**Background**

A robotics institute studies how to explore steep craters on the Moon. It needs a battery-powered six-legged walking robot that climbs loose slopes where wheels dig in. The robot will work on Earth, in sand beds and quarries, carrying instruments and later a small sampling claw at a front foot.

**Goals**

- Walk up and down loose slopes of 30 degrees.
- Raise the roots of the front legs by at least 150 mm while standing on the other four, to look over a ledge or step onto it.
- Carry a 15 kg payload on its back.
- Survive 180 N on any one foot when it catches a fall.
- Run for 50 minutes on one charge at a mean draw of 210 W.
- Scan the ground ahead and at least 45 degrees to either side.
- Feel the ground under each foot and the load in each leg.

**Constraints**

- No more than 30 kg without payload.
- Stand within a square of 1.2 m, the width of the test track.
- Fine, abrasive dust must stay out of joints and electronics. No cable may hang where a rock can catch it.
- A button on the robot and a radio command must each cut all drives, while the computers keep running.
- The battery is exchanged in the field with hand tools, and can also be charged in place.
- Few kinds of spare part, because repairs are made between trials.
- Two robots a year. This is a premium research machine: performance comes before cost, but tooling must suit the small number.

---

**What a 30 degree slope asks of a leg**

I start with the feet. The middle hips stand about 320 mm above the centres of their feet. On a 30 degree slope, the point plumb below a hip lies 320 × tan 30 = 185 mm downhill in the body's own frame. A leg with three joints (swing, lift, knee) moves its foot fore and aft by swinging it round a circle. With the foot 130 mm out from the lift axis and 88 mm ahead, that circle has a radius of only 157 mm, so it can't get there. A wider stance would, but it loads the lift joint more. I therefore add a fourth joint at the root, which tilts the whole leg about an axis across the body. Tilt and swing axes cross, lift lies 98 mm below, the thigh is 212 mm long, and the knee is 307 mm from the centre of the ball foot.

To raise the front legs I could lengthen all the legs or hinge the trunk. Longer legs are heavier and eat into the 1.2 m square. A pitch joint 212 mm behind the front tilt axes lifts them by 180 mm at 60 degrees. It carries two front legs of about 3.3 kg at 0.25 m (16 N m), and about 2 kg of frame and head at 0.2 m (4 N m): some 20 N m.

**How it may walk**

I budget 25 kg, or 40 kg laden. A tripod gait in a wide stance puts a foot 255 mm out from its lift axis: 25 × 9.81 / 3 × 0.255 = 21 N m, unladen. If one leg steps at a time and the feet land 130 mm out, the mean falls to 25 × 9.81 / 5 × 0.13 = 6.4 N m, and to 10 with the payload. I choose this gait and pay for it in pace.

**One joint, twenty-four times**

All leg joints share one module. A stacked planetary gear would be cheaper, but it has backlash at the end of a long leg and no clear way through its middle for wires. I use a frameless 50 × 8 motor and a size 14 strain wave gear of 100:1. The motor holds 0.28 × 100 × 0.7 = 20 N m, so the gear sets the rating: 11 N m mean and 28 peak. At 3600 rpm the output turns at 216 degrees a second.

When a foot catches 180 N in the wide stance, the tilt module's output sees 180 × 0.31 = 56 N m of bending. Two 40 degree angular contact bearings, back to back, have load centres 34.5 mm apart. The more loaded one bears 56 / 0.0345 = 1.6 kN from the bending and half of the 180 N, so about 1.7 kN of its static 3.5.

The torso takes the next size: motor 50 × 14, gear size 17, rated at 35 N m and 44 peak. A bearing on the far side supports it. Boards and electronics cap are the same as in the legs. The head turns on a bought servo rated at 0.8 N m; half a kilogram 55 mm off its axis asks 0.13 N m on the slope.

Every module has the same side mounts on housing and sleeve: four M3 screws and two dowels. Links meet them with one round hole and one slot, so the second dowel sets only the angle.

**Links and feet**

Housings, sleeves, hubs and the links from leg mount to thigh are 7075-T6, turned or milled from stock; shin box, spring cylinder and the frames' spines are 6061-T6. An open channel for the thigh would twist under the foot's offset load, so toward the knee I keep a closed 11 mm bore under its pocket, which also carries the wires.

The lower leg is a box for three boards, a spring cylinder and a hollow piston with 40 mm of stroke. The spring gives 4.1 N/mm from 12 N of preload. Standing on six legs (41 N each) it sinks 7 mm, and at the stop it holds about 176 N. A flatted guide shaft stops the foot from twisting its cable. Bare, the piston would carry dust into its bush at every step, so a polyurethane wiper under the cylinder's nose scrapes it clean, held by an acetal cap that is pressed onto the nose. The wiper's drag must stay well under the 12 N of preload, or the foot doesn't come back out; drag and the piston's wear are to be tested. Warmed from 20 to 40 degrees, the cap loses 0.05 of its 0.06 mm of press, so its grip is to be tested warm too, and its bore made tighter if it slips. The foot is a 53 mm TPU ball on an aluminium core, with four pressure sensors. A six-axis force sensor sits at each leg's root.

**Getting wires to the feet**

Outside cables would snag, so each leg's loom runs through the joints. It is 3.6 mm across, and its plugs pass one after another through 8 mm ways. About 95 mm is free to twist in each joint; at half a turn, a 0.08 mm strand shears by 0.04 × π / 95 = 0.13%. O-rings close cap and sleeve, slit felt closes the shaft, and a foam plug closes the port where the loom enters; a tilt module takes its loom in through the cap instead, in a rubber sleeve.

**A trunk that the legs try to twist**

A rear foot stands 0.367 m from the centre line, so 180 N there twists the trunk by 66 N m; the front left foot, at 0.41 m, makes it 74. A 2 mm open tray would be stressed well past its yield point. Closed by a deck, it becomes a box. Round openings and screws I still expect up to about 145 MPa of its 193 at 66 N m, and in proportion 163 at 74, which is to be tested. Deck, bulkhead, torso bracket and battery hatch close it; the hatch has eight M4 screws, because it is part of that box. Tray, deck and plates are laser-cut 5052 sheet, and of these only the tray needs bends. At two robots a year, moulds for the covers make no sense: they are printed in PETG with 2 mm walls and painted. The payload stands on four posts that pass through the back cover to the frame.

Two 22.2 V, 4 Ah packs in series give 178 Wh. A relay and a transistor switch lie in series in the drive supply. Each contact of the stop button opens one, and the radio opens both. The computers have converters ahead of them.

**Putting it together, and taking it apart**

Each module is built up to its motor and left open at the cap. I join the links one after another, with the joints at mid-travel, and lay each loom with its slit seals as I go, because the next link covers the shaft's end. Boards and caps come last. The finished leg slides onto two dowels and takes four screws, so a damaged leg comes off whole, once the covers over its loom are off and the loom is unplugged. For the battery the robot goes onto a stand and the belly cover comes off; the packs then drop out on their hatch, on leads long enough to unplug.

**Against the brief**

- Slope of 30 degrees: the joints have the range; grip, balance and joint loads are to be tested.
- Front raised 150 mm: met in reach, 180 mm. The middle feet must first step forward, and balance is to be tested.
- Payload of 15 kg: missed. Even with the feet in, the 10 N m mean leaves little under 11, uneven loads take single lift joints to about 15, impacts add to it, and I expect short laden runs only. The lift joints need the torso's gear (39 N m mean, 54 peak), in a longer, heavier module; its links and the room between the legs are to be worked out. The payload goes on after the feet have come in.
- 180 N on one foot: missed. The bearings hold, but the lift joint sees 180 × 0.255 = 46 N m, over its 28 peak, so the leg gives way. A front foot also loads the torso joint with 180 × 0.36 - 20 = 45 N m, just over its 44 peak. With that gear in the lift joint, both gears stay under 54. But even the torso's motor holds only 44 on the driver's 6.5 A, so both joints still give way: the lift joint needs that motor too, and both need a driver of about 7 A, to be worked out with its wiring. The rear left leg's tilt joint sees 180 × 0.153 = 27.5 N m of its 28 peak. A lift module as long as the torso's sets the foot 12 mm further from that axis, which makes it 180 × 0.165 = 30 N m, and the front right leg's 180 × 0.158 = 28.5 N m, so the wide stance must bring both feet closer, or these joints need the larger gear as well. That the gears survive is to be tested.
- 50 minutes at 210 W: missed. The nominal capacity just covers it (175 of 178 Wh), but a cold or ageing pack gives less. The packs must grow to 5 Ah (222 Wh), which adds 0.3 kg. With a fifth lost to cold or age they give 178 Wh, barely enough, so they are to be tested in that state too. A quarter more height would be 11 mm, and only 8 are free under the deck, so a flatter pack has to be found or the deck raised.
- Scan: met, 50 degrees each way.
- Sensing of ground and load: fitted, to be tested.
- Sampling claw: each front leg has a clamp with a clevis for it; the claw, its wires and its load are still to be worked out.
- 30 kg: met at the 25 kg budget; the parts may come out about 1.6 kg over it, without the cables.
- 1.2 m square: met, about 1.02 m each way in the wide stance.
- Dust: missed at the torso, where it reaches the boards on the deck through an open gap between the covers, and at the neck, where the front cover is open round the head's servo, and at the leg roots, where a 1 mm ring is open round each force sensor; elsewhere to be tested. The rings need seals soft enough not to disturb the sensors, still to be designed. Cables: met in the legs, where all run inside, but missed at the torso, where they bow over the module in that gap, and at the neck, where two cross to the head in the open. A bellows must close the torso's gap without holding the torso back; its folds and seats are to be worked out for the 76 degrees of travel. The neck needs a smaller one, to be worked out for the head's 100 degrees.
- Stops: provided for, to be tested.
- Battery: charging in place is met, through a rear socket. The exchange is missed: besides hex keys (four screws in the belly cover, eight in the hatch) it takes the stand, which is still to be made. It must be light enough to carry into the field, and what it bears on is to be worked out, because the belly cover hides the frame from tail to torso.
- Few spares: met, one module for 24 joints, of which the tilt joints have a cap of their own. With the larger lift gears it serves 18, and the other six share the torso's gear.
- Cost: not costed.

Some weak spots stay open. The gait gains 84 mm in six steps of 0.6 s, only 23 mm/s. There are no holding brakes: without power the windings are shorted and the robot sinks slowly. Whether this and the pace will do, or the joints need brakes, is to be asked of the institute. At the battery the sinking can trap a hand, so before the belly cover comes off the trunk must rest on a stand that leaves the belly free. The leg joints have no hard stops, and neighbouring legs can meet near the ends of travel, so the controller must keep them apart, and its limits must be proved before release. The ratings of bearings, gears and force sensors are to be checked against their data sheets before ordering.

**Before release**

The model that follows doesn't have the larger lift gears and motors, the stronger drivers, the 5 Ah packs, the bellows, the seals at the leg roots or the stand yet, and all of these hold up its release. What the robot carries of them must fit in the 3 kg or so left under 30, and raises the joint loads.

design.py (build123d, millimetres) builds the pieces and their assembly, and ends with product, the parts list, where each made piece names the folder of its shop programs. Its other words: bodies: what moves as one, the first standing still; joins: how the copies of a body hold; joints: a tree, each at 0 in the pose drawn; stops: copies that meet at the end of a range; couples: gears, screws, belts and cables; springs: their two ends; cables: drawn only; order: each copy with the way it comes from, and how far; show: about six seconds of the product at work; carries: the load of its use; yearly: how many are made in a year; spec: the ratings, loads, sizes and flows of such a product; drives: what moves each axis; tools: tool points with their payload; balances: it walks, flies, swims or balances. Part 1 of 4:

FILE: design.py
"""SpaceClimber: a six-legged crater-climbing robot. Its 24 leg joints share one strain-wave module; the torso has the next size."""

import math
from collections import defaultdict, namedtuple
from dataclasses import dataclass
from functools import cache

from build123d import *


# ---------------------------------------------------------------- skeleton
# The body's origin lies midway between the middle legs' tilt axes; x is forward.
BODY_HEIGHT = 346
HIP_DROP = 98  # from the tilt axis down to the lift axis, and from a module's side mount to the next axis
THIGH_LENGTH = 212
SHIN_LENGTH = 307  # knee to the centre of the ball
STROKE, PAYLOAD = 40, 15
STATIONS = {"front": (400, 168, -44), "middle": (0, 244, 0), "rear": (-266, 168, -38)}  # where tilt and swing axes cross
STANCE = {  # tilt, swing and the lower leg's outward lean; the lift follows from the sole standing on the floor
    "front right": (1, 17, 11), "middle right": (1, -12, -1), "rear right": (0, 13, 0),
    "front left": (2, 9, 11), "middle left": (-1, 2, 11), "rear left": (0, 17, 11),
}
TORSO_X, TORSO_Z = 188, -50
HEAD_X = 470
# The controller's limits from the square stance. The looms are laid for half a turn each way; neighbouring parts end the others sooner.
TILT_RANGE, SWING_RANGE, LIFT_RANGE, KNEE_RANGE, TORSO_RANGE, HEAD_RANGE = 180, 100, (-90, 90), (-100, 150), (-16, 60), 50
SWING_TO_HEAD = 85  # a front leg's forward swing
# The gait: one leg steps at a time, and lands WALK_REACH out from its lift axis. The middle feet go further ahead before the torso rears.
WAVE = ["middle left", "middle right", "rear left", "front left", "rear right", "front right"]
WALK_REACH, STRIDE, STEP_HEIGHT, STEP_TILT, REARING_STEP, REARING_TILT = 130, 70, 45, -8, 85, -6

# ---------------------------------------------------------------- fastening
# Screws are class 10.9 with a locking patch
PITCH = {2: 0.4, 2.5: 0.45, 3: 0.5, 4: 0.7, 5: 0.8}  # ISO metric coarse
CLEAR = {2: 2.4, 2.5: 2.9, 3: 3.4, 4: 4.5, 5: 5.5}
CLINCH_HOLE, CLINCH_BODY = {3: 4.2, 4: 5.4}, {3: (6.3, 1.5), 4: (7.9, 2)}  # self-clinching nuts
LEAD_IN = 0.4
FOOT = 5.5  # what every link puts under the screws of a side mount
PAD_WIDTH, PAD_PITCH, PAD_SPAN = 34, 16, 28  # a side mount: four M3 screws and two dowels
PAD_SCREWS = [(u * PAD_PITCH / 2, v * PAD_SPAN / 2) for u in (-1, 1) for v in (-1, 1)]
PAD_DOWELS = [(0, v * PAD_SPAN / 2) for v in (-1, 1)]
DOWEL_LENGTH, DOWEL_SEAT, DOWEL_SLIP = 8, 2.99, 3.02  # 3 m6 pins: 0.008 to 0.024 tight in their seats
DOWEL_SLOT, DOWEL_LEAD = 4, 3.8  # a link has one round hole and one slot along the dowels' line, both countersunk
PIN_SEAT, PIN_SLIP = 1.99, 2.02
RING_PRESS, RING_BOND = 0.01, 0.03  # bearings: k5 on a journal, and room for retaining compound round an outer ring
CUTTER_R = 3.2  # inside corners of milled pockets
LID = 1

# ---------------------------------------------------------------- joint module: z runs from the cap to the output, the side mounts face +x
MODULE_D = 64
CAP_FACE, CAP_FLOOR, CAP_END, CAP_BORE = 2.5, 5, 31, 61
CAP_RIM = CAP_END - 0.5  # short of the housing, so that the cap clamps the boards at any thickness
BOSS_R, BOSS_D, BOSS_TOP, BOSS_HOLE = 25, 11, 0.5, 4
GRILLE_PITCH, GRILLE_SLOT, GRILLE_DEPTH, GRILLE_PANEL, GRILLE_RIB = 3, 1.5, 0.6, 10, 2
FLUTE_Z, FLUTE_WIDTH, FLUTE_FLOOR = 14, 3, 31.4  # the short slot in the cap's side; closed against dust like the grille
CAP_SCREW_R = 21
BOARD_D, BOARD_T, BOARD_GAP, BOARD_BORE, BOARD_LEDGE = 60.4, 1.2, 4, 12, 58  # the gap is the mated height of the DF12 stacking plugs
BOARD_Z = [10.4 + k * (BOARD_T + BOARD_GAP) for k in range(3)]
LEADS_R, WINDOW_R, WINDOW_D, LEAD_SLOT = 21, 19, 10, (14, 4)  # the way of the motor's leads and their plug
HOUSING_RIM = BOARD_Z[2] + BOARD_T
WALL_BACK, WALL_FRONT = 26.5, 33
CAP_SEAL_Z, CAP_SEAL_ROOT, CAP_SEAL_WIDTH = 28.8, 59.4, 1.3
NECK_D, NECK_FROM, NECK_START_ANGLE, NECK_CUTTER = 55, 36, 68, 40
HOUSING_MOUNT = 42
PORT_R, PORT_SLOT, PORT_SLOT_END, PORT_FLOOR, PORT_FROM, PORT_TO, PORT_CORNER = 26.7, (11, 4), 37, 26, 32.5, 46, 2.2  # the loom's way in
STATOR_D, STATOR_BORE, STACK_FROM, WINDING_D, WINDING, WINDING_ROOM = 50, 38.6, 37, 47, 3.5, 48.4  # frameless motor, size 50
ROTOR_D, ROTOR_BORE, ROTOR_FROM = 38, 30, 35  # the magnets reach back to the Hall sensors
JOURNAL_D, ROTOR_BEARING_D, ROTOR_BEARING_W, SHOULDER_D, LIP_D = 15, 24, 5, 17.5, 21  # bearing 6802
REAR_BEARING, WAVE_WASHER, ROTOR_SHAFT_BORE = WALL_FRONT - ROTOR_BEARING_W, 0.5, 10.2
SHIELD_HUB, SHIELD_RIM, SHIELD_POCKET, SHIELD_GRIP = 29, 3, 6.2, 1.5  # the spline's screws lie in open pockets
SPLINE_PILOT = 0.8  # the circular spline's boss centres the bearing shield
CUP_WALL, CUP_BOSS, CUP_BORE, WAVE_BORE = 0.5, 2.5, 11, 13.5
WAVE_HUB_D, WAVE_FLAT, WAVE_FLAT_WIDTH = 21, 6.35, 4  # a set screw on a sunk flat
BEARING_W, BEARING_RIB, HUB_SHOULDER = 7, 1.5, 1.5
DUST_SEAL_DEPTH, DUST_SEAL_WIDTH = 0.8, 2
SLEEVE_BOSS, SLEEVE_LUGS, PAD_CHAMFER = 0.5, 23, 1.3  # the relief round the boss is as round as it is deep
RING_GROOVE_DEPTH, RING_GROOVE = 1, 1.6
FLUTES, FLUTE_STEP, FLUTE_DEPTH = 15, 18, 0.8
TUBE_D, TUBE_FROM, TUBE_CENTRE = 9.5, 23.3, (3, 2)  # a solid shaft has a centre hole
MAGNET_D, MAGNET_H = 15, 2.5


def polar(r, angle):
    return r * math.cos(math.radians(angle)), r * math.sin(math.radians(angle))


def circle_of(r, count, start=0):
    return [polar(r, start + 360 * k / count) for k in range(count)]


@dataclass
class JointSize:
    """One size of the joint module: its motor, strain-wave set and output bearings, and what follows from them."""
    prefix: str
    stack: float
    spline_d: float
    spline_width: float
    spline_screw_count: int
    cup_d: float
    cup_length: float
    cup_boss_d: float
    cup_screw: int
    cup_screw_length: int
    cup_screw_r: float
    cup_dowel_r: float
    bearing_bore: float
    bearing_d: float
    carrier_screw_angles: tuple
    floor: float
    tube_bore: float
    rated: float
    peak: float
    speed: float

    def __post_init__(self):
        # across
        self.housing_d, self.gear_d, self.step_d, self.pilot_d = self.spline_d + 14, self.spline_d + 12, self.spline_d + 0.4, self.spline_d - 12
        self.carrier_bore = round(self.cup_d + 1.6)
        self.carrier_d, self.shoulder_d, self.tube_flange_d = self.carrier_bore + 7, self.bearing_bore + 4, round(self.cup_boss_d + 2)
        self.sleeve_bore, self.sleeve_d, self.seal_root = self.carrier_d + 1, self.carrier_d + 6, self.carrier_d - 2 * DUST_SEAL_DEPTH
        self.housing_pad, self.sleeve_pad = self.housing_d / 2 + 1, self.sleeve_d / 2 + 1
        self.housing_blank, self.sleeve_blank = (round(math.hypot(2 * pad, PAD_WIDTH) + 0.4, 1) for pad in (self.housing_pad, self.sleeve_pad))
        # along
        self.stack_to = STACK_FROM + self.stack
        self.front_bearing, self.spline_from, self.flange_end = self.stack_to + 0.5, self.stack_to + 7.5, self.stack_to + 8
        self.spline_to, self.cup_end = self.spline_from + self.spline_width, self.spline_from + self.cup_length
        self.housing_end, self.carrier_flange = self.spline_to - 2, self.spline_to + 3.5
        self.wave_screw_z, self.wave_hub_end = self.spline_to + 2.8, self.spline_to + 6
        self.bearings = [self.cup_end + HUB_SHOULDER + k * (BEARING_W + BEARING_RIB) for k in range(2)]
        self.carrier_end = self.bearings[1] + BEARING_W
        self.sleeve_floor, self.tube_end = self.carrier_end + SLEEVE_BOSS, self.carrier_end + 2.5
        self.sleeve_end = self.sleeve_floor + self.floor
        self.sleeve_mount, self.lug_from = self.sleeve_end - SLEEVE_LUGS / 2, self.sleeve_end - SLEEVE_LUGS
        self.sleeve_from, self.seal_z = self.lug_from - 4, self.lug_from - 1.5
        self.ring_grooves = [self.sleeve_mount + u * PAD_PITCH / 4 for u in (-1, 1)]
        self.tube_flange = self.sleeve_end - 0.5 - self.cup_screw_length
        # round about
        self.carrier_screws = [polar(self.spline_d / 2 + 3.25, v * angle) for v in (1, -1) for angle in self.carrier_screw_angles]
        self.spline_screws = circle_of(self.spline_d / 2 - 3, self.spline_screw_count, 20)
        self.cup_screws, self.cup_dowels = circle_of(self.cup_screw_r, 6, 30), circle_of(self.cup_dowel_r, 2)

    def name(self, piece):
        return f"{self.prefix} {piece}".strip().capitalize()


# Motor 50 x 8, strain-wave set of size 14, bearings 71805. The gear sets the rating: 11 N m as the mean over a gait, 28 as its repeatable peak.
# The motor holds 0.28 N m x 100 x 0.7 = 20; 3600 rpm / 100 = 216 degrees a second.
LEG = JointSize("", stack=8, spline_d=50, spline_width=6, spline_screw_count=6, cup_d=36.4, cup_length=23, cup_boss_d=23, cup_screw=4, cup_screw_length=25, cup_screw_r=8.5, cup_dowel_r=9.25,
                bearing_bore=25, bearing_d=37, carrier_screw_angles=(54, 126), floor=4.5, tube_bore=8, rated=11, peak=28, speed=216)
# Motor 50 x 14, strain-wave set of size 17 (mean 39 N m, repeatable peak 54), bearings 71806.
# The motor sets the rating: 0.5 N m at 5 A x 100 x 0.7 = 35, and 44 on the driver's 6.5 A; 3500 rpm. No loom passes its shaft
TORSO = JointSize("Torso", stack=14, spline_d=60, spline_width=6.5, spline_screw_count=12, cup_d=43.4, cup_length=26.5, cup_boss_d=27.2, cup_screw=5, cup_screw_length=30, cup_screw_r=9.5, cup_dowel_r=10.75,
                  bearing_bore=30, bearing_d=42, carrier_screw_angles=(54, 90, 126), floor=7.5, tube_bore=0, rated=35, peak=44, speed=210)
HOUSING_PAD, SLEEVE_PAD, SLEEVE_MOUNT, SLEEVE_END, LUG_FROM = LEG.housing_pad, LEG.sleeve_pad, LEG.sleeve_mount, LEG.sleeve_end, LEG.lug_from

# ---------------------------------------------------------------- looms
# A loom is loose fine-stranded PTFE wires without a jacket: two power pairs of 0.5 mm2, each on a latched 2-way Pico-Lock plug (7 x 2), and four LVDS pairs on an 8-way SH plug (9 x 5 x 2.8).
# One plug after another passes every way of 8, the data plug first and lengthwise. It is laced to the driver board, and next held by the following module's port seal:
# the 95 mm and more between are free to twist, where half a turn takes up 0.2 mm of slack and shears a strand of 0.08 by 0.13%.
LOOM_D, WIRE_D, LOOM_WAY = 3.6, 1.3, 8
SHAFT_SEAL = (4.4, 0.4, 4)  # the bore, oversize and length of a slit felt ring that the loom turns in
ENTRY_SEAL_D = 9  # a slit rubber sleeve, squeezed between the loom and a tilt module's cap
PORT_SEAL, PORT_SQUEEZE, PORT_HOLE = 3, 0.9, 2.2  # a slit foam plug: thick, oversize all round, and its hole; port and loom squeeze it by 30%
# A driver board passes the first pair on and draws from the second; every loom between two modules crosses the pairs over.
LOOM_SOCKETS = {  # on the driver board's outer face, under the cap: each mouth and the way it faces
    "in": [((17, -5.5), 0), ((17, 5.5), 0), ((7.5, -17.5), 0)],
    "out": [((-14, -5.5), 0), ((-14, 5.5), 0), ((-5.5, -9), 90)]}
LACING_HOLES = [(u * 2.5, 8) for u in (-1, 1)]

# ---------------------------------------------------------------- links, in the frame of the module that drives them
SIDE_STEP = SLEEVE_MOUNT - HOUSING_MOUNT  # each joint steps this far along its axis
NEXT_AXIS = HOUSING_MOUNT + HIP_DROP
ADAPTER_FACE, ADAPTER_PLATE, ADAPTER_TAIL, ADAPTER_HOLE = NEXT_AXIS - HOUSING_PAD, SLEEVE_END + 0.3, 13, 10
SHOULDER_FOOT, ADAPTER_FILLET = 10, 1.5  # the shoulder adapter's foot bears the whole leg's bending moment
MOUNT_D, MOUNT_FROM, MOUNT_TO, MOUNT_ARM, MOUNT_ARM_END = 74, -6.5, -0.5, 9, 54
CRADLE_D, CRADLE_FILLET, GUSSET_TOE, GUSSET_ANGLE = 65, 3, -10, 31  # two gussets run from the arm round the module's cap
SENSOR_D, SENSOR_H, SENSOR_BORE, SENSOR_BASE_R, SENSOR_TOOL_R, SENSOR_PILOT, SENSOR_GRIP = 60, 14, 16, 17, 25, 20, 9  # the bore passes the loom's Micro-Fit plug, 13 across its latch
ARM_BACK, ARM_REACH, ARM_WIDTH, ARM_TOP, ARM_CORNER = 15.5, 38, 31, 108.5, 3
ARM_SLEEVE_SCREWS = [(-12, -12), (-12, 12)]
ARM_LINK_SCREWS = [(34.8, -5.2), (34.8, 5.2)]
LOOM_SLOT, LOOM_SLOT_FLOOR = 4.5, 91.5
THIGH_END, THIGH_DEPTH, THIGH_TOP, THIGH_WALL = THIGH_LENGTH - HOUSING_PAD, 16, 101.5, 2
THIGH_BACK = LUG_FROM + 3  # set back between its feet, to pass the swing module
THIGH_POCKET, THIGH_BORE, THIGH_BORE_DEPTH, THIGH_WEB = (47, THIGH_END - 9), 11, 88, 2  # a closed bore under the pocket carries the torsion
THIGH_WELL = (THIGH_POCKET[0], THIGH_END - THIGH_BORE_DEPTH + 5)  # where the loom drops into the bore
THIGH_LID_SCREWS = [(x, y) for x in (43, THIGH_END - 4.5) for y in (-5.2, 5.2)]
BOX_END, BOX_TOP_WIDTH, BOX_END_WIDTH, BOX_DEPTH, BOX_WALL, BOX_FLOOR = 88, 47, 41, 34, 2.5, 8
BOX_BACK, BOX_FACE = SLEEVE_MOUNT - BOX_DEPTH / 2, SLEEVE_MOUNT + BOX_DEPTH / 2
BOX_LID_SCREWS = [(29.5, -20), (29.5, 20), (BOX_END - 4, -9.5), (BOX_END - 4, 9.5)]
SHIN_BOARD_X, SHIN_BOARD, SHIN_BOARD_HOLES, SHIN_RIB, SHIN_SPACERS = 59, (36, 33), 13.5, 75, (3, 5, 5)  # a spacer under each board; 5 is the mated height of their stacking plugs
SHIN_BOARD_Z = [SHIN_RIB + k * BOARD_T + sum(SHIN_SPACERS[:k + 1]) for k in range(3)]
SHIN_LOOM_SOCKETS, SHIN_FOOT_SOCKETS = [((-10, 5.5), 180), ((-10, -6), 180)], [((10, v * 4.5), 0) for v in (1, -1)]  # mouths on the top board and on the middle one

# ---------------------------------------------------------------- lower leg: z points up the leg, 0 at the knee
CYLINDER_D, CYLINDER_BORE, CYLINDER_FLANGE, CYLINDER_FLOOR, CYLINDER_END, NOSE_D, NOSE_END = 32, 28, 5.5, -193, -196, 28, -213
RING_D, RING_WIDTH, RING_Z = 33.6, 3, [-98 - 23 * k for k in range(4)]
CYLINDER_SCREWS = [(u * 13.5, v * 17) for u in (-1, 1) for v in (-1, 1)]
GUIDE_D, GUIDE_BORE, GUIDE_FLAT, GUIDE_END, GUIDE_FLANGE_D, GUIDE_FLANGE, GUIDE_PILOT, GUIDE_DIMPLE, STOP_D = 11, 6.5, 4.3, -183, 30, 4.5, 12, 2.6, 16
BUSH_D, BUSH_FLANGE, BUSH_BORE = 23, 2, 20.04
BARB_D, BARB, BARB_ROOM, BUSH_SLIT, BUSH_SLIT_LENGTH = 23.7, 2, 24, 2.5, 13  # six fingers snap into the nose
WIPER_T, WIPER_GRIP, WIPER_PRESS, WIPER_RIM, WIPER_MOUTH = 5, 10, 0.06, 2, 23  # the piston's dust wiper, and the cap that holds it under the nose
PISTON_D, PISTON_BORE, PISTON_HEAD_D, PISTON_TOP, PISTON_END, PISTON_FLAT = 20, 16, 27.4, -177, -287, 9.5
SKIRT_TOP, SKIRT_BORE, SLIDE_RING_Z, SLIDE_RING_ROOT, SLIDE_RING_WIDTH = -134, 22.8, -138, 25, 4  # a skirt round the spring sets the piston's two guides 77 apart
LOCK_D, LOCK_T = SKIRT_BORE - 0.1, 5
STOP_Z = PISTON_TOP + LOCK_T + STROKE
SPRING_D, SPRING_WIRE, SPRING_COILS, SPRING_PRELOAD = 22, 2.3, 9, 3  # 4.1 N/mm: 12 N at rest, 7 mm in under the standing robot, 178 N at the stop
SPRING_LENGTH = -BOX_END - GUIDE_FLANGE - PISTON_TOP - LOCK_T
OPTICAL_BOARD, OPTICAL_Z, OPTICAL_PLUG, OPTICAL_WINDOW = (13, 12), -184.5, -2, (9, 5)  # its plug faces into the piston
BALL_D, COLLAR_D, COLLAR_T, COLLAR_SCREW_R = 53, 34, 5, 13.6
BALL_SEAM = (0.8, 0.4)  # round the ball's equator: wide and deep
CORE_D, CORE_BORE, CORE_ROOF, CORE_END, FOOT_BOARD_D = 32, 14, 3, -305, 26
WELL_R, WELL_D, WELL_DEPTH, PRESSURE_SENSOR = 8, 5.5, 5, (3.4, 3)  # each pressure sensor is cast into a well of its own in the ball
CLAMP_D, CLAMP_T, CLAMP_Z, CLAMP_LUG = 30, 12, -279, 22

# ---------------------------------------------------------------- frames
SHEET, BEND_R = 2, 2
TRAY_X, TRAY_HALF, TRAY_FLOOR, TRAY_TOP = (-140, TORSO_X - TORSO.housing_pad), 58, -80, -26
FLANGE_X, FLANGE_HALF, FLANGE_SCREW_Y = (-110, 120), 74, 67
DECK_TOP, FRAME_BOTTOM = TRAY_TOP + SHEET, TRAY_FLOOR + SHEET
DECK_SCREWS = [(x, v * FLANGE_SCREW_Y) for x in (-35, 110) for v in (-1, 1)]
POSTS, POST_LENGTH, POST_D, POST_NECK = [(x, v * FLANGE_SCREW_Y) for x in (-83, 38) for v in (-1, 1)], 50, 12, 8
STUD, STUD_THREAD = (10, 12), 8  # a payload's hard point on each post: across flats and high
HATCH_X, HATCH_HALF, HATCH_LAP = (-77, 82), 46, 12  # the opening runs on under the loops of the packs' leads
HATCH_SCREWS = [(x, v * y) for x in (HATCH_X[0] - 7, HATCH_X[1] + 7) for y in (34, 45) for v in (-1, 1)]  # the hatch closes the tray's torsion box: two M4 at each corner
BELLY_SCREWS = [(x, v * 42) for x in (-122, 106) for v in (-1, 1)]
PACK, PACK_X, PACK_PAD, STRAP_X, STRAP = (138, 43, 44), -5, 2, (-45, 35), (20, 1.2)
PACK_LEAD_D, PACK_LEAD_PITCH, PACK_LEAD_Z, PACK_LOOP = 3.5, 4, -40, (25, -61)  # a silicone wire of 14 AWG for each pole, and the middle of their loop
XT60_PITCH, XT60_MATED = 7.2, 24  # the packs' XT60 plugs
IMU, IMU_X, IMU_SCREW = (58, 58, 22), 112, 20
SPINE_T = 15
REAR_SPINE_SCREWS = [-133, -121, -103]
BULKHEAD_X, BULKHEAD_GROOVE, BULKHEAD_WINDOW = (-98, -90), 3, (28, 25)  # takes the rear legs' roll from the spine to floor, walls and deck; each window's y and diameter
BULKHEAD_SCREW_Y, BULKHEAD_SCREW_Z = 42, (-42, -62)
TUNNEL = (46, 14)  # the looms' way to the middle of two force sensors: long and high
TAIL_SCREWS = [-180, -220]
NECK_HALF = 20  # half the height of the rear spine behind the tray
BEAM_HALF, BEAM_WIDTH, BEAM_TOP, BEAM_WALL, BEAM_END_WALL, BEAM_FLOOR = STATIONS["middle"][1] - NEXT_AXIS + MOUNT_FROM - SENSOR_H, 38, 18, 2.5, 12, 4
BEAM_LUG = 30.5  # wide feet spread a leg's pitching moment along the tray's flange
BEAM_SCREWS = [(u * (BEAM_LUG - 5), v * FLANGE_SCREW_Y) for u in (-1, 1) for v in (-1, 1)]
GROMMET_HOLE, GROMMET_D, GROMMET_LIP = 8, 11, 1.5
CABLE_BUSHES = {"Adapter bush": (ADAPTER_HOLE, 8), "Thigh liner": (THIGH_BORE, THIGH_BORE_DEPTH), "Shin bush": (GUIDE_PILOT, 4.8), "Foot bush": (CORE_BORE, CORE_ROOF)}  # hole and length
RADIO, RADIO_SCREW = (28, 70, 14), 25
DECK_BOARD, DECK_BOARD_X, DECK_BOARD_HOLES, STANDOFF = (104, 86), {"Supply board": 76, "Controller board": -73}, (47, 38), 6
WEB, BRACKET_ARM = 8, 6
TORSO_Y = -48  # the torso module's cap end
BRACKET_X, YOKE_X = TRAY_X[1] - WEB, TORSO_X + TORSO.housing_d / 2 + 2
BRACKET_SCREWS = [-40, 20, 44]
PIVOT_D, PIVOT_BEARING_D, PIVOT_HEAD, PIVOT_EYE = 12, 21, (14.5, 2), 15  # bearing 6801
BUFFER, BUFFER_CORNER, BUFFER_DROP = (3, 14), 0.5, 20  # the pad that the yoke falls on when the robot is carried: thick and long, and how far under the torso's axis
YOKE_ARM_Y = TORSO_Y - 1 - BRACKET_ARM - 1
YOKE_SCREWS, YOKE_SPINE_SCREWS, YOKE_DOWEL_DEPTH = [-40, 16, 34], [-34, -70], 6
FRONT_SPINE_X, SERVO_SEAT = (YOKE_X + WEB, HEAD_X + 6), -66
FRONT_PLATE_SCREWS, FRONT_SHELL_SCREWS = [253, 290, 342], [326, 419]
PC, PC_X, PC_FEET, PC_SCREW = (80, 64, 20), 275, 3, (32, 24)
SERVO, SERVO_NOSE, SERVO_SCREWS, HORN_D, HORN_T, HORN_SCREW_R = (50.6, 35.6, 35.5), 11.5, [HEAD_X - 30, HEAD_X - 18], 22, 3.5, 8
HORN_TOP = SERVO_SEAT + SERVO[2] + HORN_T
HEAD_BACK, CARRIER_HALF, CARRIER_TONGUE, CARRIER_BOTTOM, CARRIER_SHOULDER = 495, 52, 12, -77.5, HORN_TOP - BEND_R - 3
IDLER_Z, IDLER_D, IDLER_LENGTH = CARRIER_BOTTOM - BEND_R - 3, 8, 8  # the carrier's lower tongue turns on a sleeve under the spine
SCANNER, SCANNER_Z, SCANNER_SCREWS = 50, -61, [(-42, -49), (-17, -73)]
SCANNER_BASE, SCANNER_BEAM, SCANNER_HEIGHT, SCANNER_WINDOW_D, SCANNER_CAP_D = 35, 47.4, 70, 40, 36  # a UST-10LX: heights above its foot, and diameters
SCANNER_Y = (-SCANNER_BEAM, SCANNER_BASE - SCANNER_BEAM, SCANNER_BEAM - SCANNER_BASE, SCANNER_HEIGHT - SCANNER_BEAM)  # foot, window and top: the beam lies in the middle of the head's gap
CAMERA, CAMERA_Y, CAMERA_Z, CAMERA_SCREWS = 26, 42, -46, [(36, -52), (47, -42)]

# ---------------------------------------------------------------- shells: corners of the left half of each faceted lump, in the body's frame
SKIN, SEAM, SHELL_HOLE = 2, 0.2, SENSOR_D + 2
MAIN_SEAM, SHELL_SEAT = -4, 34
MAIN_LUMPS = [
    [(60, 48, 50), (-120, 46, 50), (114, 46, 36), (132, 59, 6), (112, 84, 22), (-95, 84, 22), (-160, 44, 22), (121, 96.5, -6), (-100, 96.5, -6),
     (121, 96.5, -42), (-90, 96.5, -42), (110, 64, -88), (-150, 60, -88), (-165, 70, -10), (-165, 70, -45), (-165, 52, -84), (140, 59, -30), (130, 59, -88)],
    [(38, 33, 63), (-30, 33, 63), (60, 44, 48), (-64, 44, 48), (60, 44, 30), (-64, 44, 30)],  # crown
    [(128, 58, 8), (150, 57, -7), (150, 57, -13), (100, 58, -13), (100, 58, 8)],  # brow
]
CHEEK = [(112, 84.5, 21), (154, 83, 0), (182, 76, -31), (165, 75, -87), (142, 77, -96), (135, 97.5, -61), (139, 97, -22), (121, 97, -6), (54, 96, -42), (77, 66, -84),
         (110, 62, 14), (148, 64, -2), (180, 66, -31), (164, 66, -87), (142, 66, -96), (60, 60, -42)]
MOUTH_X, MOUTH_HALF = 126, 69
TAIL_LUMPS = [[(-166, 52, 18), (-166, 34, 38), (-226, 20.5, 22), (-226, 12, 34), (-200, 10, 35)],  # heights from the rear tilt axis, mirrored below it
              [(-200, 20.5, 26), (-200, 12, 34), (-284, 20.5, 26), (-282, 12, 34), (-304, 12, 14), (-300, 20.5, 12)]]
FRONT_LUMPS = [
    [(244, 30, 21), (287, 30, 22), (339, 31, 2), (345, 33, -13), (229, 46, 7), (229, 55, -20), (300, 55, -12), (296, 46, 8), (229, 55, -82), (300, 55, -82),
     (352, 24, -30), (352, 24, -95), (250, 36, -104), (300, 38, -113), (345, 24, -112)],
    [(320, 20.5, -10), (320, 13, 0), (400, 13, 2), (470, 20.5, -10), (470, 13, 2), (320, 20.5, -104), (320, 14, -112), (470, 20.5, -104), (470, 14, -111)],  # waist
    [(405, 12, 0), (496, 15, 18), (519, 12, -6), (516, 12, -11), (490, 29, -6), (490, 29, -11), (440, 24, -6), (440, 24, -11), (405, 18, -6), (405, 18, -11)],  # hood
    [(440, 20, -97), (505, 30, -97), (518, 20, -97), (515, 18, -108), (500, 26, -109), (440, 16, -111.5)],  # chin
]
THROAT = (-90, -12)  # where the head's carrier leaves the front shell
HEAD_GAP = 3
HEAD_SEAM_Z, HEAD_SEAM_END, HEAD_SEAM = -50, 550, (1, 0.6)  # along the head's cheeks: wide and deep
HEAD_LUMP = [(HEAD_BACK, 3, -15), (HEAD_BACK, 52, -17), (HEAD_BACK, 58, -30), (HEAD_BACK, 58, -86), (HEAD_BACK, 50, -93), (HEAD_BACK, 3, -93), (521, 3, -14), (527, 63, -17), (520, 67, -32),
             (522, 67, -88), (556, 50, -39), (553, 50, -91), (545, 3, -20), (565, 3, -40), (569, 3, -62), (563, 3, -88), (548, 3, -93), (520, 58, -93)]
HEAD_PORTS = [(-20, -24), (30, -24)]  # for the cables of scanner and camera
HOOD_D, HOOD_END, HOOD_BORE = 38, 560, 20
PANEL_PARTS = {"Stop button": (0, 16, 1, 22, 12, 26), "Main switch": (-21, 12, 0.75, 14, 4, 20), "Charge socket": (21, 12, 1, 14, 6, 14)}  # y, thread, pitch, head across and high, depth
ANTENNA_Y, ANTENNA, STUB = 36, (6.35, 0.7, 9, 7, 10), (8.5, 18)  # SMA bulkhead socket, and the stub on it
NUT_HEIGHT, PANEL_PAD = 2.5, (82, 24, 4)  # the wall is doubled where a palm strikes the stop button

UP = (Align.CENTER, Align.CENTER, Align.MIN)
DOWN = (Align.CENTER, Align.CENTER, Align.MAX)
SIDEWAYS = Plane((0, 0, 0), x_dir=(1, 0, 0), z_dir=(0, -1, 0))  # sketches in x and z


# ================================================================ features
def facing(at, out, x_dir=None):
    """A place whose z points out of the face that it lies on."""
    return Location(Plane(at, x_dir=x_dir, z_dir=out))


def on_top(points, z):
    return [Pos(x, y, z) for x, y in points]


def underneath(points, z):
    return [facing((x, y, z), (0, 0, -1)) for x, y in points]


def on_pad(points, r, z, out=1):
    """Places on a side mount, r from the module's axis."""
    return [facing((r, v, z + u), (out, 0, 0)) for u, v in points]


def half_section(steps):
    """The section of a turned piece from (diameter, z) corners; a third number chamfers that corner."""
    corners = []
    for before, (d, z, *size), after in zip(steps[-1:] + steps[:-1], steps, steps[1:] + steps[:1]):
        here = Vector(d / 2, z)
        corners += [here + (Vector(n[0] / 2, n[1]) - here).normalized() * size[0] for n in (before, after)] if size else [here]
    return Plane.XZ * Face(Wire.make_polygon(corners))


def turned(steps, mode=Mode.ADD):
    revolve(half_section(steps), Axis.Z, mode=mode)


def disc(d, z0, z1, bore=0.0, mode=Mode.ADD):
    turned([(bore, z0), (d, z0), (d, z1), (bore, z1)], mode)


def block(xs, ys, zs, mode=Mode.ADD):
    with Locations((min(xs), min(ys), min(zs))):
        Box(*(abs(b - a) for a, b in (xs, ys, zs)), align=Align.MIN, mode=mode)


def both(half):
    return -half, half


def holes(places, d, depth):
    with Locations(*places):
        Cylinder(d / 2, depth, align=DOWN, mode=Mode.SUBTRACT)


def pointed(places, d, depth):
    """Blind holes that end in the point of a 118 degree drill."""
    holes(places, d, depth)
    with Locations(*[p * Pos(0, 0, -depth) for p in places]):
        Cone(0, d / 2, 0.3 * d, align=DOWN, mode=Mode.SUBTRACT)


def tapped(places, d, depth):
    """Blind threads, with the tap drill running on under them."""
    holes(places, d, depth)
    holes(places, d - PITCH[d], depth + 1.6 * PITCH[d])


def counterbored(places, d, depth, head_d, head_depth):
    holes(places, CLEAR[d], depth)
    holes(places, head_d, head_depth)


def rounded(points, radius):
    """A flat outline with rounded corners; a third number is that corner's own radius."""
    face = Face(Wire.make_polygon([Vector(x, y) for x, y, *_ in points]))
    for x, y, *own in points:
        if r := own[0] if own else radius:
            face = face.fillet_2d(r, [v for v in face.vertices() if abs(v.X - x) + abs(v.Y - y) < 1e-6])
    return face


def mirrored(half):
    """A whole outline from its half on the side of +y."""
    return [(x, -y, *r) for x, y, *r in half] + half[::-1]


def slab(face, z0, z1, mode=Mode.ADD, plane=Plane.XY):
    extrude(plane.offset(z0) * face, z1 - z0, dir=plane.z_dir, mode=mode)


def oblong(xs, ys, radius):
    return rounded([(xs[0], ys[0]), (xs[1], ys[0]), (xs[1], ys[1]), (xs[0], ys[1])], radius)


def side_mount(r, z, thread):
    """Four M3 threads and two dowel seats in a module's pad."""
    tapped(on_pad(PAD_SCREWS, r, z), 3, thread)
    holes(on_pad(PAD_DOWELS, r, z), DOWEL_SEAT, DOWEL_LENGTH / 2)


def dowel_slots(places, depth):
    """Slots along their places' x."""
    for place in places:
        with BuildSketch(Plane(place)) as slot:
            SlotOverall(DOWEL_SLOT, DOWEL_SLIP)
        extrude(slot.sketch, -depth, mode=Mode.SUBTRACT)


def dowel_holes(places, depth):
    """In the face that meets a module's pad: the round hole sets the place, the slot only the angle."""
    hole, slot = (Plane(place) for place in places)
    holes(places[:1], DOWEL_SLIP, depth)
    dowel_slots([facing(slot.origin, slot.z_dir, slot.origin - hole.origin)], depth)
    with Locations(*places):
        Cone(0, DOWEL_LEAD / 2, DOWEL_LEAD / 2, align=DOWN, mode=Mode.SUBTRACT)


def link_foot(r, z, out, depth):
    """The holes in a link that meet a module's pad; out points toward the module."""
    holes(on_pad(PAD_SCREWS, r, z, out), CLEAR[3], depth)
    dowel_holes(on_pad(PAD_DOWELS, r, z, out), depth)


# ================================================================ joint module
CAP_SCREWS, WINDOWS = circle_of(CAP_SCREW_R, 3), circle_of(WINDOW_R, 3, 60)
GRILLE_ROWS = [k * GRILLE_PITCH + math.copysign(GRILLE_RIB, k) * (abs(k) > 3) for k in range(-7, 8)]
GRILLE = [(u * (GRILLE_PANEL + GRILLE_RIB), y) for u in (-1, 0, 1) for y in (GRILLE_ROWS[4:-4] if u < 0 else GRILLE_ROWS)]  # the slots' centres; cross ribs part them into panels
ENTRY_GRILLE = [(x, y) for x, y in GRILLE if x or abs(y) > BOSS_D / 2 + GRILLE_SLOT]
CAP_SECTION = [(0, BOSS_TOP), (MODULE_D, BOSS_TOP), (MODULE_D, CAP_RIM), (CAP_BORE, CAP_RIM, LEAD_IN), (CAP_BORE, BOARD_Z[0]), (BOARD_LEDGE, BOARD_Z[0]), (BOARD_LEDGE, CAP_FLOOR), (0, CAP_FLOOR)]
SPACER_SECTION = [(BOARD_LEDGE - 0.6, 0), (BOARD_D + 0.2, 0), (BOARD_D + 0.2, BOARD_GAP), (BOARD_LEDGE - 0.6, BOARD_GAP)]


def housing_section(s):
    step = [(d, s.stack_to + WINDING) for d in (s.spline_d, STATOR_D) if s.spline_d > STATOR_D]
    return [
        (BOARD_LEDGE, HOUSING_RIM), (CAP_BORE - 0.06, HOUSING_RIM, LEAD_IN), (CAP_BORE - 0.06, CAP_END), (s.housing_blank, CAP_END), (s.housing_blank, s.flange_end), (s.gear_d, s.flange_end),
        (s.gear_d, s.housing_end, LEAD_IN), (s.spline_d, s.housing_end, LEAD_IN), *step, (STATOR_D, STACK_FROM), (WINDING_ROOM, STACK_FROM), (WINDING_ROOM, WALL_FRONT),
        (ROTOR_BEARING_D + RING_BOND, WALL_FRONT, LEAD_IN), (ROTOR_BEARING_D + RING_BOND, REAR_BEARING - WAVE_WASHER), (LIP_D, REAR_BEARING - WAVE_WASHER), (LIP_D, WALL_BACK), (BOARD_LEDGE, WALL_BACK)]


def rotor_shaft_section(s):
    journal = JOURNAL_D + RING_PRESS
    return [
        (ROTOR_SHAFT_BORE, REAR_BEARING), (journal, REAR_BEARING, LEAD_IN), (journal, WALL_FRONT), (SHOULDER_D, WALL_FRONT), (SHOULDER_D, ROTOR_FROM - 1), (ROTOR_BORE + 2, ROTOR_FROM - 1),
        (ROTOR_BORE + 2, ROTOR_FROM), (ROTOR_BORE - 0.04, ROTOR_FROM), (ROTOR_BORE - 0.04, s.stack_to, LEAD_IN), (SHOULDER_D, s.stack_to), (SHOULDER_D, s.front_bearing), (journal, s.front_bearing),
        (journal, s.spline_from, 0.3), (WAVE_BORE - 0.02, s.spline_from), (WAVE_BORE - 0.02, s.wave_hub_end, LEAD_IN), (ROTOR_SHAFT_BORE, s.wave_hub_end)]


def shield_section(s):
    rim, recess, seat = s.spline_from - SHIELD_RIM, s.spline_from - SPLINE_PILOT - 0.2, s.front_bearing + ROTOR_BEARING_W
    return [
        (ROTOR_BEARING_D + RING_BOND, s.front_bearing, LEAD_IN), (SHIELD_HUB, s.front_bearing), (SHIELD_HUB, rim), (s.spline_d - 0.2, rim, LEAD_IN), (s.spline_d - 0.2, s.spline_from),
        (s.pilot_d, s.spline_from, 0.2), (s.pilot_d, recess), (LIP_D, recess), (LIP_D, seat), (ROTOR_BEARING_D + RING_BOND, seat)]


def carrier_section(s):
    seat, rib, front = s.bearing_d + RING_BOND, s.bearing_d - 3, s.bearings[1]
    return [
        (s.spline_d, s.housing_end, LEAD_IN), (s.gear_d, s.housing_end, LEAD_IN), (s.gear_d, s.carrier_flange, LEAD_IN), (s.step_d, s.carrier_flange), (s.step_d, s.sleeve_from - 0.5),
        (s.carrier_d, s.sleeve_from - 0.5), (s.carrier_d, s.carrier_end, LEAD_IN), (seat, s.carrier_end, LEAD_IN), (seat, front), (rib, front), (rib, front - BEARING_RIB), (seat, front - BEARING_RIB),
        (seat, s.cup_end + 1), (s.carrier_bore, s.cup_end), (s.carrier_bore, s.spline_to), (s.spline_d, s.spline_to)]


def hub_section(s):
    end = s.carrier_end - 0.01  # faced to suit each pair of bearings: the sleeve preloads them and then seats on the hub, which takes the rest of the screws' pull
    return [(CUP_BORE, s.cup_end, 0.3), (s.shoulder_d, s.cup_end), (s.shoulder_d, s.bearings[0]), (s.bearing_bore + RING_PRESS, s.bearings[0]), (s.bearing_bore + RING_PRESS, end, LEAD_IN), (CUP_BORE, end)]


def sleeve_section(s):
    return [(s.sleeve_bore, s.sleeve_from, LEAD_IN), (s.sleeve_d - 0.4, s.sleeve_from, LEAD_IN), (s.sleeve_d - 0.4, s.lug_from), (s.sleeve_blank, s.lug_from), (s.sleeve_blank, s.sleeve_end),
            (CUP_BORE, s.sleeve_end, LEAD_IN), (CUP_BORE, s.carrier_end), (s.sleeve_bore, s.carrier_end)]


def tube_section(s):
    return [(s.tube_bore, TUBE_FROM), (TUBE_D - 0.04, TUBE_FROM, 0.3), (TUBE_D - 0.04, s.tube_flange), (s.tube_flange_d, s.tube_flange), (s.tube_flange_d, s.cup_end - CUP_BOSS),
            (CUP_BORE - 0.03, s.cup_end - CUP_BOSS), (CUP_BORE - 0.03, s.tube_end, LEAD_IN), (s.tube_bore, s.tube_end)]


def with_pad(d, pad):
    """A module's round outline with its side mount."""
    with BuildSketch() as outline:
        Circle(d / 2)
        with Locations((pad / 2, 0)):
            Rectangle(pad, PAD_WIDTH)
        fillet([v for v in outline.vertices() if abs(abs(v.Y) - PAD_WIDTH / 2) < 1e-6 and v.X < pad - 1], CUTTER_R)
    return outline.sketch


def plug_slot(x, size):
    with BuildSketch() as slot:
        with Locations((x, 0)):
            SlotOverall(*size, 90)
    return slot.sketch


def port_outline(oversize=0.0):
    return oblong(both(PORT_SLOT[0] / 2 + oversize), (PORT_FROM - oversize, PORT_TO + oversize), PORT_CORNER + oversize)


def make_motor_housing(s=LEG):
    with BuildPart() as housing:
        turned(housing_section(s))
        disc(MODULE_D, CAP_SEAL_Z - CAP_SEAL_WIDTH / 2, CAP_SEAL_Z + CAP_SEAL_WIDTH / 2, CAP_SEAL_ROOT, Mode.SUBTRACT)
        slab(with_pad(s.housing_d, s.housing_pad), HOUSING_RIM, s.housing_end, Mode.INTERSECT)
        with BuildSketch(Plane.XY.offset(NECK_FROM)):
            with BuildLine(mode=Mode.PRIVATE) as path:
                CenterArc((0, 0), (NECK_D + NECK_CUTTER) / 2, NECK_START_ANGLE, 360 - 2 * NECK_START_ANGLE)
            SlotArc(path.edges()[0], NECK_CUTTER)
        extrude(amount=s.stack_to - NECK_FROM, mode=Mode.SUBTRACT)
        holes(underneath(WINDOWS, WALL_BACK), WINDOW_D, WALL_FRONT - WALL_BACK)
        slab(plug_slot(-WINDOW_R, (LEAD_SLOT[0], WINDOW_D)), WALL_BACK, WALL_FRONT, Mode.SUBTRACT)
        holes(underneath(CAP_SCREWS, WALL_BACK), 2.5, WALL_FRONT - WALL_BACK)
        slab(plug_slot(PORT_R, PORT_SLOT), WALL_BACK, PORT_SLOT_END, Mode.SUBTRACT)
        slab(port_outline(), PORT_FLOOR, s.housing_pad, Mode.SUBTRACT, Plane.YZ)
        tapped(on_top(s.carrier_screws, s.housing_end), 3, 5.5)
        side_mount(s.housing_pad, HOUSING_MOUNT, 7.3)
    return housing.part


def make_electronics_cap(entry=False):
    boss = (0 if entry else -BOSS_R, 0)
    with BuildPart() as cap:
        turned(CAP_SECTION)
        with BuildSketch(Plane.XY.offset(BOSS_TOP)):
            Circle(MODULE_D)
            with Locations(boss):
                Circle(BOSS_D / 2, mode=Mode.SUBTRACT)
        extrude(amount=CAP_FACE - BOSS_TOP, mode=Mode.SUBTRACT)
        with BuildSketch(Plane.XY.offset(CAP_FACE)):
            with Locations(*(ENTRY_GRILLE if entry else GRILLE)):
                SlotOverall(GRILLE_PANEL, GRILLE_SLOT)
        extrude(amount=GRILLE_DEPTH, mode=Mode.SUBTRACT)
        block(both(MODULE_D), (FLUTE_FLOOR, MODULE_D), [FLUTE_Z + z for z in both(FLUTE_WIDTH / 2)], Mode.SUBTRACT)
        holes(underneath(CAP_SCREWS, CAP_FACE), CLEAR[2.5], CAP_FLOOR - CAP_FACE)
        holes(underneath([boss], BOSS_TOP), *((LOOM_WAY, CAP_FLOOR - BOSS_TOP) if entry else (BOSS_HOLE, 1.5)))
    return cap.part


def make_entry_cap():
    """The cap of a tilt module: the leg's loom comes in through a boss in its middle"""
    return make_electronics_cap(entry=True)


def of_section(section):
    with BuildPart() as piece:
        turned(section)
    return piece.part


def make_rotor_shaft(s=LEG):
    with BuildPart() as shaft:
        turned(rotor_shaft_section(s))
        block((WAVE_FLAT, WAVE_BORE), both(WAVE_BORE), [s.wave_screw_z + z for z in both(WAVE_FLAT_WIDTH / 2)], Mode.SUBTRACT)
    return shaft.part


def make_board_spacer():
    return of_section(SPACER_SECTION)


def make_bearing_shield(s=LEG):
    with BuildPart() as shield:
        turned(shield_section(s))
        with BuildSketch(Plane.XY.offset(s.spline_from - SHIELD_RIM)):
            for x, y in s.spline_screws:
                SlotCenterPoint((2 * x, 2 * y), (x, y), SHIELD_POCKET)
        extrude(amount=SHIELD_RIM - SHIELD_GRIP, mode=Mode.SUBTRACT)
        holes(on_top(s.spline_screws, s.spline_from), CLEAR[3], SHIELD_GRIP)
    return shield.part


def make_bearing_carrier(s=LEG):
    with BuildPart() as carrier:
        turned(carrier_section(s))
        disc(s.carrier_d, s.seal_z - DUST_SEAL_WIDTH / 2, s.seal_z + DUST_SEAL_WIDTH / 2, s.seal_root, Mode.SUBTRACT)
        holes(on_top(s.carrier_screws, s.carrier_flange), CLEAR[3], s.carrier_flange - s.housing_end)
        tapped(underneath(s.spline_screws, s.spline_to), 3, 7.3)
    return carrier.part


def make_output_hub(s=LEG):
    with BuildPart() as hub:
        turned(hub_section(s))
        holes(on_top(s.cup_screws, s.carrier_end), CLEAR[s.cup_screw], s.carrier_end - s.cup_end)
        holes(on_top(s.cup_dowels, s.carrier_end), DOWEL_SEAT, s.carrier_end - s.cup_end)
    return hub.part

def make_driven_sleeve(s=LEG):
    """Its floor is tapped right through: the screws come from inside the flexspline. The shaft centres it, and the dowels drive it by two radial slots."""
    with BuildPart(mode=Mode.PRIVATE) as relief:
        disc(s.sleeve_bore, s.carrier_end - 1, s.sleeve_floor, s.shoulder_d)
        fillet(relief.faces().sort_by(Axis.Z)[-1].edges(), SLEEVE_BOSS)
    with BuildPart() as sleeve:
        turned(sleeve_section(s))
        for z in s.ring_grooves:
            disc(s.sleeve_blank + 1, z - RING_GROOVE / 2, z + RING_GROOVE / 2, s.sleeve_d - 2 * RING_GROOVE_DEPTH, Mode.SUBTRACT)
        add(relief.part, mode=Mode.SUBTRACT)
        with BuildSketch(Plane.XY.offset(s.lug_from)):
            Circle(s.sleeve_blank)
            add(with_pad(s.sleeve_d, s.sleeve_pad), mode=Mode.SUBTRACT)
            with PolarLocations(s.sleeve_d / 2 - FLUTE_DEPTH + CUTTER_R, FLUTES, 180 - FLUTE_STEP * (FLUTES - 1) / 2, FLUTE_STEP * FLUTES):
                Circle(CUTTER_R)
        extrude(amount=SLEEVE_LUGS, mode=Mode.SUBTRACT)
        edge = [(s.sleeve_pad - PAD_CHAMFER, s.sleeve_end), (s.sleeve_pad, s.sleeve_end - PAD_CHAMFER), (s.sleeve_pad, s.sleeve_end)]  # room for an adapter's fillet
        slab(rounded(edge, 0), *both(PAD_WIDTH / 2), Mode.SUBTRACT, SIDEWAYS)
        holes(on_top(s.cup_screws, s.sleeve_end), s.cup_screw, s.floor + SLEEVE_BOSS)
        dowel_slots(on_top(s.cup_dowels, s.sleeve_end), s.floor + SLEEVE_BOSS)
        if s is LEG:
            holes(on_top(ARM_SLEEVE_SCREWS, s.sleeve_end), 2.5, s.floor)
        side_mount(s.sleeve_pad, s.sleeve_mount, 5.3)
    return sleeve.part


def make_hollow_shaft(s=LEG):
    """Carries the encoder's magnet; its flange is the washer of the flexspline's screws."""
    with BuildPart() as shaft:
        turned(tube_section(s))
        holes(underneath(s.cup_screws, s.tube_flange), CLEAR[s.cup_screw], s.cup_end - s.tube_flange)
        if not s.tube_bore:
            pointed(underneath([(0, 0)], TUBE_FROM), *TUBE_CENTRE)
    return shaft.part


def make_torso_motor_housing():
    return make_motor_housing(TORSO)


def make_torso_rotor_shaft():
    return make_rotor_shaft(TORSO)


def make_torso_bearing_shield():
    return make_bearing_shield(TORSO)


def make_torso_bearing_carrier():
    return make_bearing_carrier(TORSO)


def make_torso_output_hub():
    return make_output_hub(TORSO)


def make_torso_driven_sleeve():
    return make_driven_sleeve(TORSO)


def make_torso_encoder_shaft():
    return make_hollow_shaft(TORSO)


def make_module_board(outer=False):
    """The outline that the driver, logic and sensor boards share. The loom passes a notch in all three, the motor's plug a slot in the inner two."""
    with BuildPart() as board:
        disc(BOARD_D, 0, BOARD_T, BOARD_BORE)
        holes(on_top(CAP_SCREWS, BOARD_T), 2.7, BOARD_T)
        slab(oblong((PORT_R - PORT_SLOT[1] / 2, BOARD_D), both(PORT_SLOT[0] / 2), 1), 0, BOARD_T, Mode.SUBTRACT)
        if outer:
            holes(on_top(LACING_HOLES, BOARD_T), 1.5, BOARD_T)
        else:
            slab(plug_slot(-WINDOW_R, LEAD_SLOT), 0, BOARD_T, Mode.SUBTRACT)
    return board.part


make_logic_board = make_sensor_board = make_module_board


def make_driver_board():
    return make_module_board(outer=True)


def make_stator(s):
    with BuildPart() as stator:
        add(make_ring(STATOR_BORE, STATOR_D - 0.04, STACK_FROM, s.stack_to, outer=0.2))
        disc(WINDING_D, STACK_FROM - WINDING, s.stack_to + WINDING, STATOR_BORE + 1)
    return stator.part


def make_ring(bore, d, z0, z1, inner=0.0, outer=0.0):
    """inner and outer: the chamfers of the bore and of the rim."""
    inner, outer = [inner] * bool(inner), [outer] * bool(outer)
    return of_section([(bore, z0, *inner), (d, z0, *outer), (d, z1, *outer), (bore, z1, *inner)])


def make_circular_spline(s):
    with BuildPart() as spline:
        add(make_ring(s.cup_d + 0.2, s.spline_d - 0.02, s.spline_from, s.spline_to, outer=0.3))
        disc(s.pilot_d - 0.02, s.spline_from - SPLINE_PILOT, s.spline_from, s.cup_d + 0.2)
        holes(on_top(s.spline_screws, s.spline_to), CLEAR[3], s.spline_width)
    return spline.part


def make_flexspline(s):
    inside, boss, diaphragm = s.cup_d - 2 * CUP_WALL, s.cup_end - CUP_BOSS, s.cup_end - 1
    with BuildPart() as cup:
        turned([(inside, s.spline_from), (s.cup_d, s.spline_from), (s.cup_d, diaphragm), (s.cup_boss_d, diaphragm), (s.cup_boss_d, s.cup_end), (CUP_BORE, s.cup_end), (CUP_BORE, boss, 0.3),
                (s.cup_boss_d, boss), (s.cup_boss_d, diaphragm - CUP_WALL), (inside, diaphragm - CUP_WALL)])
        holes(on_top(s.cup_screws, s.cup_end), CLEAR[s.cup_screw], CUP_BOSS)
        holes(on_top(s.cup_dowels, s.cup_end), DOWEL_SLIP, CUP_BOSS)
    return cup.part


def make_wave_generator(s):
    cam = s.cup_d - 2 * CUP_WALL - 0.1
    with BuildPart() as generator:
        turned([(WAVE_BORE, s.spline_from, 0.3), (cam, s.spline_from), (cam, s.spline_to), (WAVE_HUB_D, s.spline_to), (WAVE_HUB_D, s.wave_hub_end), (WAVE_BORE, s.wave_hub_end)])
        holes([facing((WAVE_HUB_D / 2, 0, s.wave_screw_z), (1, 0, 0))], 3, WAVE_HUB_D / 2)
    return generator.part


def make_port_seal():
    """Lies flat, with y along the module's axis. It is slit by hand when it is put round the loom."""
    with BuildPart() as seal:
        slab(port_outline(PORT_SQUEEZE), 0, PORT_SEAL)
        holes(on_top([(0, HOUSING_MOUNT - 2)], PORT_SEAL), PORT_HOLE, PORT_SEAL)
    return seal.part


def make_o_ring(root, cord):
    with BuildPart() as ring:
        Torus((root + cord) / 2 - 0.1 * cord, cord / 2)
    return ring.part


# ================================================================ leg links
SENSOR_BASE, SENSOR_TOOL = circle_of(SENSOR_BASE_R, 4, 45), circle_of(SENSOR_TOOL_R, 4)


GUSSET_LOW = MOUNT_TO + CRADLE_FILLET
GUSSET_HIGH = GUSSET_LOW + (HOUSING_PAD - GUSSET_TOE) * math.tan(math.radians(GUSSET_ANGLE))


def over_gussets():
    """What is cut away above a leg mount's gussets, in x and z."""
    return rounded([(-MOUNT_D, GUSSET_LOW), (GUSSET_TOE, GUSSET_LOW, 8.2), (HOUSING_PAD, GUSSET_HIGH, CUTTER_R), (HOUSING_PAD, MOUNT_D), (-MOUNT_D, MOUNT_D)], 0)


def make_leg_mount():
    """Between a force sensor and the side mount of a tilt module."""
    outside, half = HOUSING_PAD + MOUNT_ARM, PAD_WIDTH / 2 + 1
    with BuildPart(mode=Mode.PRIVATE) as cradle:  # open away from the arm, so that the module can slide onto its dowels
        with BuildSketch(Plane.XY.offset(MOUNT_TO)):
            SlotCenterPoint((-MOUNT_D / 2, 0), (0, 0), CRADLE_D)
        extrude(amount=MOUNT_ARM_END - MOUNT_TO)
        fillet(cradle.faces().sort_by(Axis.Z)[0].edges(), CRADLE_FILLET)
    with BuildPart() as mount:
        with BuildSketch(Plane.XY.offset(MOUNT_FROM)) as foot:
            Circle(MOUNT_D / 2)
            with Locations((outside / 2, 0)):
                Rectangle(outside, 2 * half)
            fillet([v for v in foot.vertices() if abs(abs(v.Y) - half) < 1e-6 and v.X < outside - 1], 8.2)
        extrude(amount=MOUNT_ARM_END - MOUNT_FROM)
        add(cradle.part, mode=Mode.SUBTRACT)
        slab(over_gussets(), *both(MOUNT_D), Mode.SUBTRACT, SIDEWAYS)
        counterbored(on_top(SENSOR_TOOL, MOUNT_TO), 4, MOUNT_TO - MOUNT_FROM, 8, 2.5)
        holes(on_top([(0, 0)], MOUNT_TO), SENSOR_PILOT, MOUNT_TO - MOUNT_FROM)
        link_foot(HOUSING_PAD, HOUSING_MOUNT, -1, MOUNT_ARM)
        holes(on_pad(PAD_SCREWS, outside, HOUSING_MOUNT), 6, MOUNT_ARM - FOOT)
    return mount.part


def make_force_sensor():
    """Its base lies on z = 0, with a pilot on each face."""
    with BuildPart() as sensor:
        disc(SENSOR_D, 0, SENSOR_H, SENSOR_BORE)
        add(make_ring(SENSOR_BORE, SENSOR_PILOT - 0.04, -2, SENSOR_H + 2, inner=0.8, outer=0.3))
        counterbored(on_top(SENSOR_BASE, SENSOR_H), 4, SENSOR_H, 7.5, SENSOR_H - SENSOR_GRIP)
        holes(on_top(SENSOR_TOOL, SENSOR_H), 4, 8)
    return sensor.part


def make_shoulder_adapter(thick=SHOULDER_FOOT):
    """From one module's driven sleeve to the housing of the next, whose axis crosses it."""
    outside, half = SLEEVE_PAD + thick, PAD_WIDTH / 2 + 1
    with BuildPart() as adapter:
        slab(rounded([(-ADAPTER_TAIL, ADAPTER_FACE), (-ADAPTER_TAIL, ADAPTER_PLATE), (SLEEVE_PAD, ADAPTER_PLATE, ADAPTER_FILLET), (SLEEVE_PAD, LUG_FROM), (outside, LUG_FROM), (outside, ADAPTER_FACE)], 0),
             -half, half, plane=SIDEWAYS)
        fillet(adapter.edges().filter_by(Axis.Z).group_by(Axis.X)[0], 3)
        link_foot(SLEEVE_PAD, SLEEVE_MOUNT, -1, thick)
        if thick > FOOT:
            holes(on_pad(PAD_SCREWS, outside, SLEEVE_MOUNT), 6, thick - FOOT - 2)
        counterbored(underneath(PAD_SCREWS, ADAPTER_PLATE), 3, ADAPTER_FACE - ADAPTER_PLATE, 6, ADAPTER_FACE - ADAPTER_PLATE - FOOT)
        dowel_holes(on_top(PAD_DOWELS, ADAPTER_FACE), ADAPTER_FACE - ADAPTER_PLATE)
        holes(underneath([(0, 0)], ADAPTER_PLATE), ADAPTER_HOLE, ADAPTER_FACE - ADAPTER_PLATE)
    return adapter.part


def make_hip_adapter():
    """Between swing and lift. The thigh passes over its thinner foot, which takes the lift's torque edgewise."""
    return make_shoulder_adapter(FOOT)


def make_thigh():
    half, wide = THIGH_DEPTH / 2, PAD_WIDTH / 2 + 1
    with BuildPart() as thigh:
        slab(rounded(mirrored([(SLEEVE_PAD, wide), (SLEEVE_PAD + FOOT, wide), (SLEEVE_PAD + FOOT, half, CUTTER_R),
                               (THIGH_END - FOOT, half, CUTTER_R), (THIGH_END - FOOT, wide), (THIGH_END, wide)]), 0), LUG_FROM, THIGH_TOP)
        block((SLEEVE_PAD, ARM_REACH + 0.5), both(wide), (SLEEVE_END, THIGH_TOP), Mode.SUBTRACT)
        block((SLEEVE_PAD + FOOT + 4, THIGH_END - FOOT - 4), both(wide), (LUG_FROM, THIGH_BACK), Mode.SUBTRACT)
        slab(oblong(THIGH_POCKET, both(half - THIGH_WALL), 5.2), SLEEVE_MOUNT + THIGH_BORE / 2 + THIGH_WEB, THIGH_TOP, Mode.SUBTRACT)
        slab(oblong(THIGH_WELL, both(half - THIGH_WALL), 5.2), SLEEVE_MOUNT - THIGH_BORE / 2 - 0.5, THIGH_TOP, Mode.SUBTRACT)
        slab(oblong((SLEEVE_PAD - 5, THIGH_POCKET[0] + 5), both(LOOM_SLOT / 2), 0), LOOM_SLOT_FLOOR, THIGH_TOP, Mode.SUBTRACT)
        link_foot(SLEEVE_PAD, SLEEVE_MOUNT, -1, FOOT)
        link_foot(THIGH_END, SLEEVE_MOUNT, 1, FOOT)
        holes(on_pad([(0, 0)], THIGH_END, SLEEVE_MOUNT), THIGH_BORE, THIGH_BORE_DEPTH)
        tapped(on_top(ARM_LINK_SCREWS, SLEEVE_END), 2.5, 5.8)
        tapped(on_top(THIGH_LID_SCREWS, THIGH_TOP), 2.5, 5.8)
    return thigh.part


def lid(outline, z, screws):
    with BuildPart() as cover:
        slab(outline, z, z + LID)
        holes(on_top(screws, z + LID), CLEAR[2.5], LID)
    return cover.part
